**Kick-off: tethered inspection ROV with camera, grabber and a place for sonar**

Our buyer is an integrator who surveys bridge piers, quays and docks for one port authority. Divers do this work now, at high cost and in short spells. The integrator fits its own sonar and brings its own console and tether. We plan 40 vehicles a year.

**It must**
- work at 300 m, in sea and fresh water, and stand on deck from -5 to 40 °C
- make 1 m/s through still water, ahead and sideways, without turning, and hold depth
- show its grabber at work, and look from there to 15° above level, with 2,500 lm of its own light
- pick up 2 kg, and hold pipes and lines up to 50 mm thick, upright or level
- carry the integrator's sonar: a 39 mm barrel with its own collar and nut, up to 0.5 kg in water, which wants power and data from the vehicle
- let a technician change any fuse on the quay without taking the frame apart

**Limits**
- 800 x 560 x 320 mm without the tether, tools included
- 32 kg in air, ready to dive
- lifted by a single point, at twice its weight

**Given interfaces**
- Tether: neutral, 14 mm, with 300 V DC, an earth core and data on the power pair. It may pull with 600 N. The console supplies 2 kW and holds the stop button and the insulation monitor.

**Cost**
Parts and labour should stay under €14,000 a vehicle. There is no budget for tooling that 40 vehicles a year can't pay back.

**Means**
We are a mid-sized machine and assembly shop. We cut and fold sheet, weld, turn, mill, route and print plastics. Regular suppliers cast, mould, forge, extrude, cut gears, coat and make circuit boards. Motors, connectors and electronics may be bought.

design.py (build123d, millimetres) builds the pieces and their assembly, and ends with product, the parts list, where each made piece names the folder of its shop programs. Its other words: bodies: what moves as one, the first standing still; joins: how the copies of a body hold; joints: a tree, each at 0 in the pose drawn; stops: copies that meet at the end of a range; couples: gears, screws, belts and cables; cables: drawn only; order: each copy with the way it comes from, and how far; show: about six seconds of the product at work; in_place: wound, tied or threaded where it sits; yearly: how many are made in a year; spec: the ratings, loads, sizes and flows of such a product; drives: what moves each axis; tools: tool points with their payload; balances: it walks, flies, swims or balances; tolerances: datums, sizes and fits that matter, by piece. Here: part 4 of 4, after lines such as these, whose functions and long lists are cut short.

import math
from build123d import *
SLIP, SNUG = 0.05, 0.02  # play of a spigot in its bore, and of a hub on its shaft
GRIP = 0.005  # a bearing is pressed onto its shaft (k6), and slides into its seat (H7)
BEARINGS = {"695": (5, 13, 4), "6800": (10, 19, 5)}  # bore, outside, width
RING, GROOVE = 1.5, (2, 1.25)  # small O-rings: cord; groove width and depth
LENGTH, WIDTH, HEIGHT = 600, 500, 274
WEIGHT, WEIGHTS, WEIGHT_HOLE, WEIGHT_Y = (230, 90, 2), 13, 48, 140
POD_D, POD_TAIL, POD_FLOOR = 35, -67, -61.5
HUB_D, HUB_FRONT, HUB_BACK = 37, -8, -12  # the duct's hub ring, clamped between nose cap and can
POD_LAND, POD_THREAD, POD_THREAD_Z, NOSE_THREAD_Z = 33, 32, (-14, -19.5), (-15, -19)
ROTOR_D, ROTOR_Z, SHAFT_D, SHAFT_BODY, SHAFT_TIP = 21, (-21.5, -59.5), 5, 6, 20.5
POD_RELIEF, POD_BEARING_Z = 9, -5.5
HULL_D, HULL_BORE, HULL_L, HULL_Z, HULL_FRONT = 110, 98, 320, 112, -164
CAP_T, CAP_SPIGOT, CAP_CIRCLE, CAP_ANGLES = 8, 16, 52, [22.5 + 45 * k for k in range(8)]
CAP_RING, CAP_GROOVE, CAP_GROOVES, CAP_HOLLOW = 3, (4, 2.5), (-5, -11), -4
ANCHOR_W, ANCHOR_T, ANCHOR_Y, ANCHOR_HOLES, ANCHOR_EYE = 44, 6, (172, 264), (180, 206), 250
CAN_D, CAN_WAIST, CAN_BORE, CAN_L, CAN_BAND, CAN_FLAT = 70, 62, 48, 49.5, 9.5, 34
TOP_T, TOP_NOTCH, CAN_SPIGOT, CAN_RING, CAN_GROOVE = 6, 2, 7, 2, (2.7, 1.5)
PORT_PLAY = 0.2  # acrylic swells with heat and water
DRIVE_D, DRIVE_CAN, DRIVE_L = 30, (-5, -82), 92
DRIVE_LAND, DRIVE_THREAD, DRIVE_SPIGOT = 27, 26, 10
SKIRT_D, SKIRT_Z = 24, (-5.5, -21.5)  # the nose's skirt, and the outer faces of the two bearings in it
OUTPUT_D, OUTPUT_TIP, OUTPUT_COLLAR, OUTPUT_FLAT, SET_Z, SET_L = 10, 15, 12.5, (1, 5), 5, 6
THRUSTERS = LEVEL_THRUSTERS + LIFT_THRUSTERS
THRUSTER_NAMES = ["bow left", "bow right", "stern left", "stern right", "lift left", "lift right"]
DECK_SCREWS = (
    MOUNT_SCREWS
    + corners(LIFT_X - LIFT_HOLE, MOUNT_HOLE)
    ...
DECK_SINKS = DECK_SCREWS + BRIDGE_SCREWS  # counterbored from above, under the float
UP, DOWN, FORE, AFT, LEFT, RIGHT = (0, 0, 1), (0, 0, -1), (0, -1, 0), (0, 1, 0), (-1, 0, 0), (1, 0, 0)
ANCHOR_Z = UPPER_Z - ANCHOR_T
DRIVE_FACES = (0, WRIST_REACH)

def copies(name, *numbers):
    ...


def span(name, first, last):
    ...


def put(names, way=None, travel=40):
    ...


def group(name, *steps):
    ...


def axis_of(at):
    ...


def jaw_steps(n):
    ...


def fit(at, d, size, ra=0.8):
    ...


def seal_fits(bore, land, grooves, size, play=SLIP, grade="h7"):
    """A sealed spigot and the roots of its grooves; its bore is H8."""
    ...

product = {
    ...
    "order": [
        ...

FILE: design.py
        group("camera head", put("Camera shell-1"), put("@camera cap", UP, 50), put(span("Camera cap screw", 1, 6), UP, 15), put("@camera window", DOWN, 15), put("Window ring-1", DOWN, 15),
              put(span("Window ring screw", 1, 6), DOWN, 25), put("@cradle", AFT, 15), put(span("Cradle screw", 1, 4), AFT, 25), put("Button anode-1", AFT, 10), {"put": ["Cable tie-1"], "in_place": "tied"}),
        group("pivot arm", put("Pivot arm-1"), put("Tilt bush-1", RIGHT, 12)),
        group("tilt unit", put("@tilt drive"), put("Drive arm-1", LEFT, 95), put("Arm clamp screw-1", DOWN, 40), put("Button anode-2", AFT, 10), put("@camera head", LEFT, 60), put("Set screw, thread lock-1", AFT, 15), put("@pivot arm", LEFT, 15),
              put("Tilt plate-1", AFT, 70), put(span("Arm screw", 1, 4), UP, 15)),
        *jaw_steps(1), *jaw_steps(2), group("carrier", put("Gear carrier-1"), put(["Short gear pin-1", "Long gear pin-1"], UP, 10)),
        group("servo", put(["Servo gear case-1", "Servo motor case-1", "Servo lid-1", "Servo horn-1"]), put(span("Servo case screw", 1, 4), UP, 10), put(span("Servo case screw", 5, 8), DOWN, 10)),
        group("grabber", put("Palm-1"), put("@servo", LEFT, 45), put("Servo washer-1", FORE, 5), put("Servo screw, thread lock-1", FORE, 15), put("Servo gland-1", RIGHT, 10),
              *[put(name, DOWN, 30) for name in ("@jaw gear 1", "@jaw gear 2", "@carrier", span("Carrier screw, thread lock", 1, 2))],
              *[put(name, UP, 15) for name in ("@upper arm 1", "@upper arm 2", span("Pivot screw, thread lock", 1, 2), "Button anode-3")],
              put("@bar 1", FORE, 25), put("@bar 2", FORE, 25), put(span("Thumb screw", 1, 2), UP, 15), put(span("Bar screw, thread lock", 1, 2), DOWN, 15)),
        group("saddle", put("Heat saddle-1"), put("Converter-1", UP, 30), put(span("Converter screw", 1, 4), UP, 35)),
        group("tray", put("Tray-1"), put(span("Motor controller", 1, 6), DOWN, 15), put(span("Controller screw", 1, 12), UP, 15), put("Fuse block-1", DOWN, 15), put(span("Fuse block screw", 1, 2), DOWN, 30),
              put("@saddle", DOWN, 15), put(span("Saddle screw", 1, 4), UP, 20), put("Tether modem-1", UP, 15), put(span("Modem screw", 1, 4), UP, 30), put(["Serial server-1", "Compass-1"], UP, 15),
              put(span("Board spacer", 1, 4), UP, 10), put("Control board-1", UP, 15), put(span("Board screw", 1, 4), UP, 15)),
        group("stern cap", put("Rear cap-1"), put("Cap O-ring-3", FORE, 20), put("Cap O-ring-4", FORE, 20), put("Tether socket-1", AFT, 20), put(["Depth sensor-1", "Vent plug-1", *span("Anode", 1, 2)], AFT, 30),
              put(span("Signal socket", 1, 6) + span("Thruster socket", 1, 6), AFT, 30), put("Leak probe-1", FORE, 10), put("Earth terminal-1", FORE, 10), put("Earth screw-1", FORE, 15),
              put(span("Tray foot", 1, 2), FORE, 10), put(span("Foot screw", 1, 2), FORE, 25), put("@tray", FORE, 30), put(span("Tray screw", 1, 2), DOWN, 20)),
        group("bow cap", put("Front cap-1"), put("Cap O-ring-1", AFT, 20), put("Cap O-ring-2", AFT, 20)),
        group("main housing", put("Main tube-1"), put("@stern cap", AFT, 330), put(span("Cap screw", 9, 16), AFT, 25), put(span("Draw screw", 1, 2), DOWN, 20),
              put("@bow cap", FORE, 25), put(span("Cap screw", 1, 8), FORE, 25)),
        *[group(name.lower(), put(f"{name}-1"), put(f"Saddle liner-{n}", FORE, 25)) for n, name in ((1, "Strap"), (2, "Yoke"))],
        group("wrist unit", put("@wrist drive"), put("Wrist clamp-1", FORE, 65), put(span("Wrist clamp screw", 1, 2), UP, 20), put("Stop plate-1", FORE, 20),
              put(span("Stop screw, thread lock", 1, 2), FORE, 15), put("@grabber", FORE, 25), put("Set screw, thread lock-2", LEFT, 25)),
        *[group(f"lamp unit {n}", put(f"Lamp clamp-{n}"), put(f"@lamp {n}", FORE, 65), put(f"Lamp clamp screw-{n}", DOWN, 35)) for n in (1, 2)],
        group("lower frame", put("Lower deck-1"), put(span("Chock", 1, 4), UP, 20), put(span("Chock screw", 1, 4), UP, 30), put(span("Lower nut", 1, 4), DOWN, 15),
              *[put(name, DOWN, 10) for name in span("Trim weight", 1, WEIGHTS)], put(span("Weight screw", 1, 2), DOWN, 55), put(span("Weight nut", 1, 2), UP, 20),
              put("@main housing", UP, 30), put("@strap", UP, 110), put("@yoke", UP, 110), put(span("Strap screw", 1, 2) + span("Yoke screw", 1, 2), UP, 40), put(span("Lower nut", 5, 8), DOWN, 15),
              put("@wrist unit", FORE, 120), put(span("Wrist washer", 1, 4), DOWN, 10), put(span("Wrist base screw", 1, 4), DOWN, 25)),
        group("upper frame", put("Upper deck-1"), put("Eye pillar-1", UP, 10), put("Lifting eye-1", UP, 60), put("Eye plate-1", DOWN, 20), put("Eye nut-1", DOWN, 20),
              *[put(f"@{name} thruster", DOWN, 90) for name in THRUSTER_NAMES], put("@lamp unit 1", DOWN, 20), put("@lamp unit 2", DOWN, 20), put("Tether anchor-1", DOWN, 20),
              put(span("Deck washer", 1, len(DECK_SINKS)), UP, 10), put(span("Deck screw, thread lock", 1, len(DECK_SCREWS) - 2), UP, 25),
              put("@tilt unit", DOWN, 40), put(span("Tilt plate screw", 1, 4), DOWN, 20), put(span("Upper nut", 1, 4), UP, 15), put(span("Cable bridge", 1, 4), DOWN, 20), put(span("Bridge screw", 1, 8), UP, 25)),
        put("@lower frame"), put("@side 1", LEFT, 40), put("@side 2", RIGHT, 70), put(span("Bracket deck screw", 1, 4) + span("Bracket deck screw", 7, 10), UP, 20), put(span("Lower nut", 9, 16), DOWN, 15),
        put("@upper frame", UP, 190), put(span("Barrel nut", 1, 8), UP, 20),
        *[put(span(name, first, first + 3), way, 45) for first, way in ((1, LEFT), (5, RIGHT)) for name in ("Edge washer", "Edge screw, thread lock")],
        put(copies("Bracket deck screw", 5, 6, 11, 12), DOWN, 20), put(span("Upper nut", 5, 8), UP, 15), put(span("Deck screw, thread lock", len(DECK_SCREWS) - 1, len(DECK_SCREWS)), UP, 25),
        put(span("Thruster plug", 1, 6) + span("Signal plug", 1, 6), AFT, 40), put("Tether plug-1", AFT, 60), put("Tether grip-1", DOWN, 20), {"put": ["Grip screw, thread lock-1"], "path": [[0, 0, -30], [0, 220, 0]]},
        put("Float-1", UP, 75), put(span("Float sleeve", 1, 4), UP, 70), put(span("Float washer", 1, 4), UP, 20), put(span("Float bolt", 1, 4), UP, 95), put(span("Float nut", 1, 4), DOWN, 20),
    ],
    "show": [
        {"light": True, "move": {"camera tilt": 90, "lift left thruster": 720, "lift right thruster": -720}, "seconds": 1.5},
        {"move": {"jaw": 70, "bow left thruster": 1080, "bow right thruster": -1080, "stern left thruster": 1080, "stern right thruster": -1080}, "seconds": 1.5},
        {"move": {"wrist roll": 90, "camera tilt": 45, "lift left thruster": 0, "lift right thruster": 0}, "seconds": 1.2},
        {"move": {"jaw": 0}, "seconds": 0.8},
        {"move": {"wrist roll": 0, "camera tilt": 0, "bow left thruster": 0, "bow right thruster": 0, "stern left thruster": 0, "stern right thruster": 0}, "seconds": 1.5},
    ],
    "spec": {
        "size": [WIDTH, None, HEIGHT],
        "grams": 28700,
        "depth_m": 300, "volts": 300, "watts": 2000, "ip": 68, "use": "underwater, sea water", "celsius": [-5, 40],
        "loads": [
            {"in": "Main tube-1", "bar": 30},  # the sea presses from outside
            {"on": "Lifting eye-1", "newtons": 563, "way": UP},  # twice the weight, for the snatch on leaving the water
            {"on": "Tether anchor-1", "newtons": 600, "way": AFT, "at": [0, ANCHOR_EYE, ANCHOR_Z]},  # the tether's strength
            {"on": "Motor can-1", "newtons": 64, "way": list(axis_of(THRUSTERS[0]))},
            {"joint": "jaw", "newton_metres": 6},
        ],
    },
    "tolerances": {
        "Motor can": {"features": [fit((0, 0, POD_FLOOR - 2), BEARINGS["695"][1], "H7"), fit((0, 0, HUB_BACK - 1), POD_LAND, "H8", ra=1.6)]},
        "Nose cap": {"features": [fit((0, 0, HUB_BACK), POD_LAND - SLIP, "h7", ra=1.6)]},
        "Propeller shaft": {"features": [fit((0, 0, z - 2), SHAFT_D + GRIP, "js6") for z in (POD_BEARING_Z, POD_FLOOR)]},
        "Main tube": {"features": [fit((0, 0, CAP_SPIGOT / 2), HULL_BORE, "H8")]},
        **{name: {"features": seal_fits(HULL_BORE, -1.5, CAP_GROOVES, CAP_GROOVE)} for name in ("Front cap", "Rear cap")},
        "Camera shell": {"features": [fit((0, 0, -CAN_SPIGOT / 2), CAN_BORE, "H8")]},
        "Camera cap": {"features": seal_fits(CAN_BORE, -1, [-CAN_SPIGOT / 2], CAN_GROOVE)},
        "Camera window": {"features": seal_fits(CAN_BORE, -1, [-CAN_SPIGOT / 2], CAN_GROOVE, PORT_PLAY, "h9")},
        "Drive can": {"features": [fit((0, 0, z), DRIVE_LAND, "H8") for z in (DRIVE_CAN[0] - 2.2, DRIVE_CAN[1] + 2.2)]},
        "Drive plug": {"features": seal_fits(DRIVE_LAND, -0.6, [-2.2], GROOVE)},
        **{name: {"features": [fit((0, 0, face + SKIRT_Z[0] - 2), BEARINGS["6800"][1], "H7"), *seal_fits(DRIVE_LAND, DRIVE_CAN[0] - 0.6, [DRIVE_CAN[0] - 2.2], GROOVE)]}
           for name, face in zip(("Drive nose", "Wrist nose"), DRIVE_FACES)},
        **{name: {"features": [*[fit((0, 0, z), OUTPUT_D + GRIP, "js6") for z in (face + SKIRT_Z[0] - 2, SKIRT_Z[1] + 2)], fit((0, 0, face - 2), OUTPUT_D, "h7", ra=0.4)]}
           for name, face in zip(("Output shaft", "Wrist shaft"), DRIVE_FACES)},
    },
}
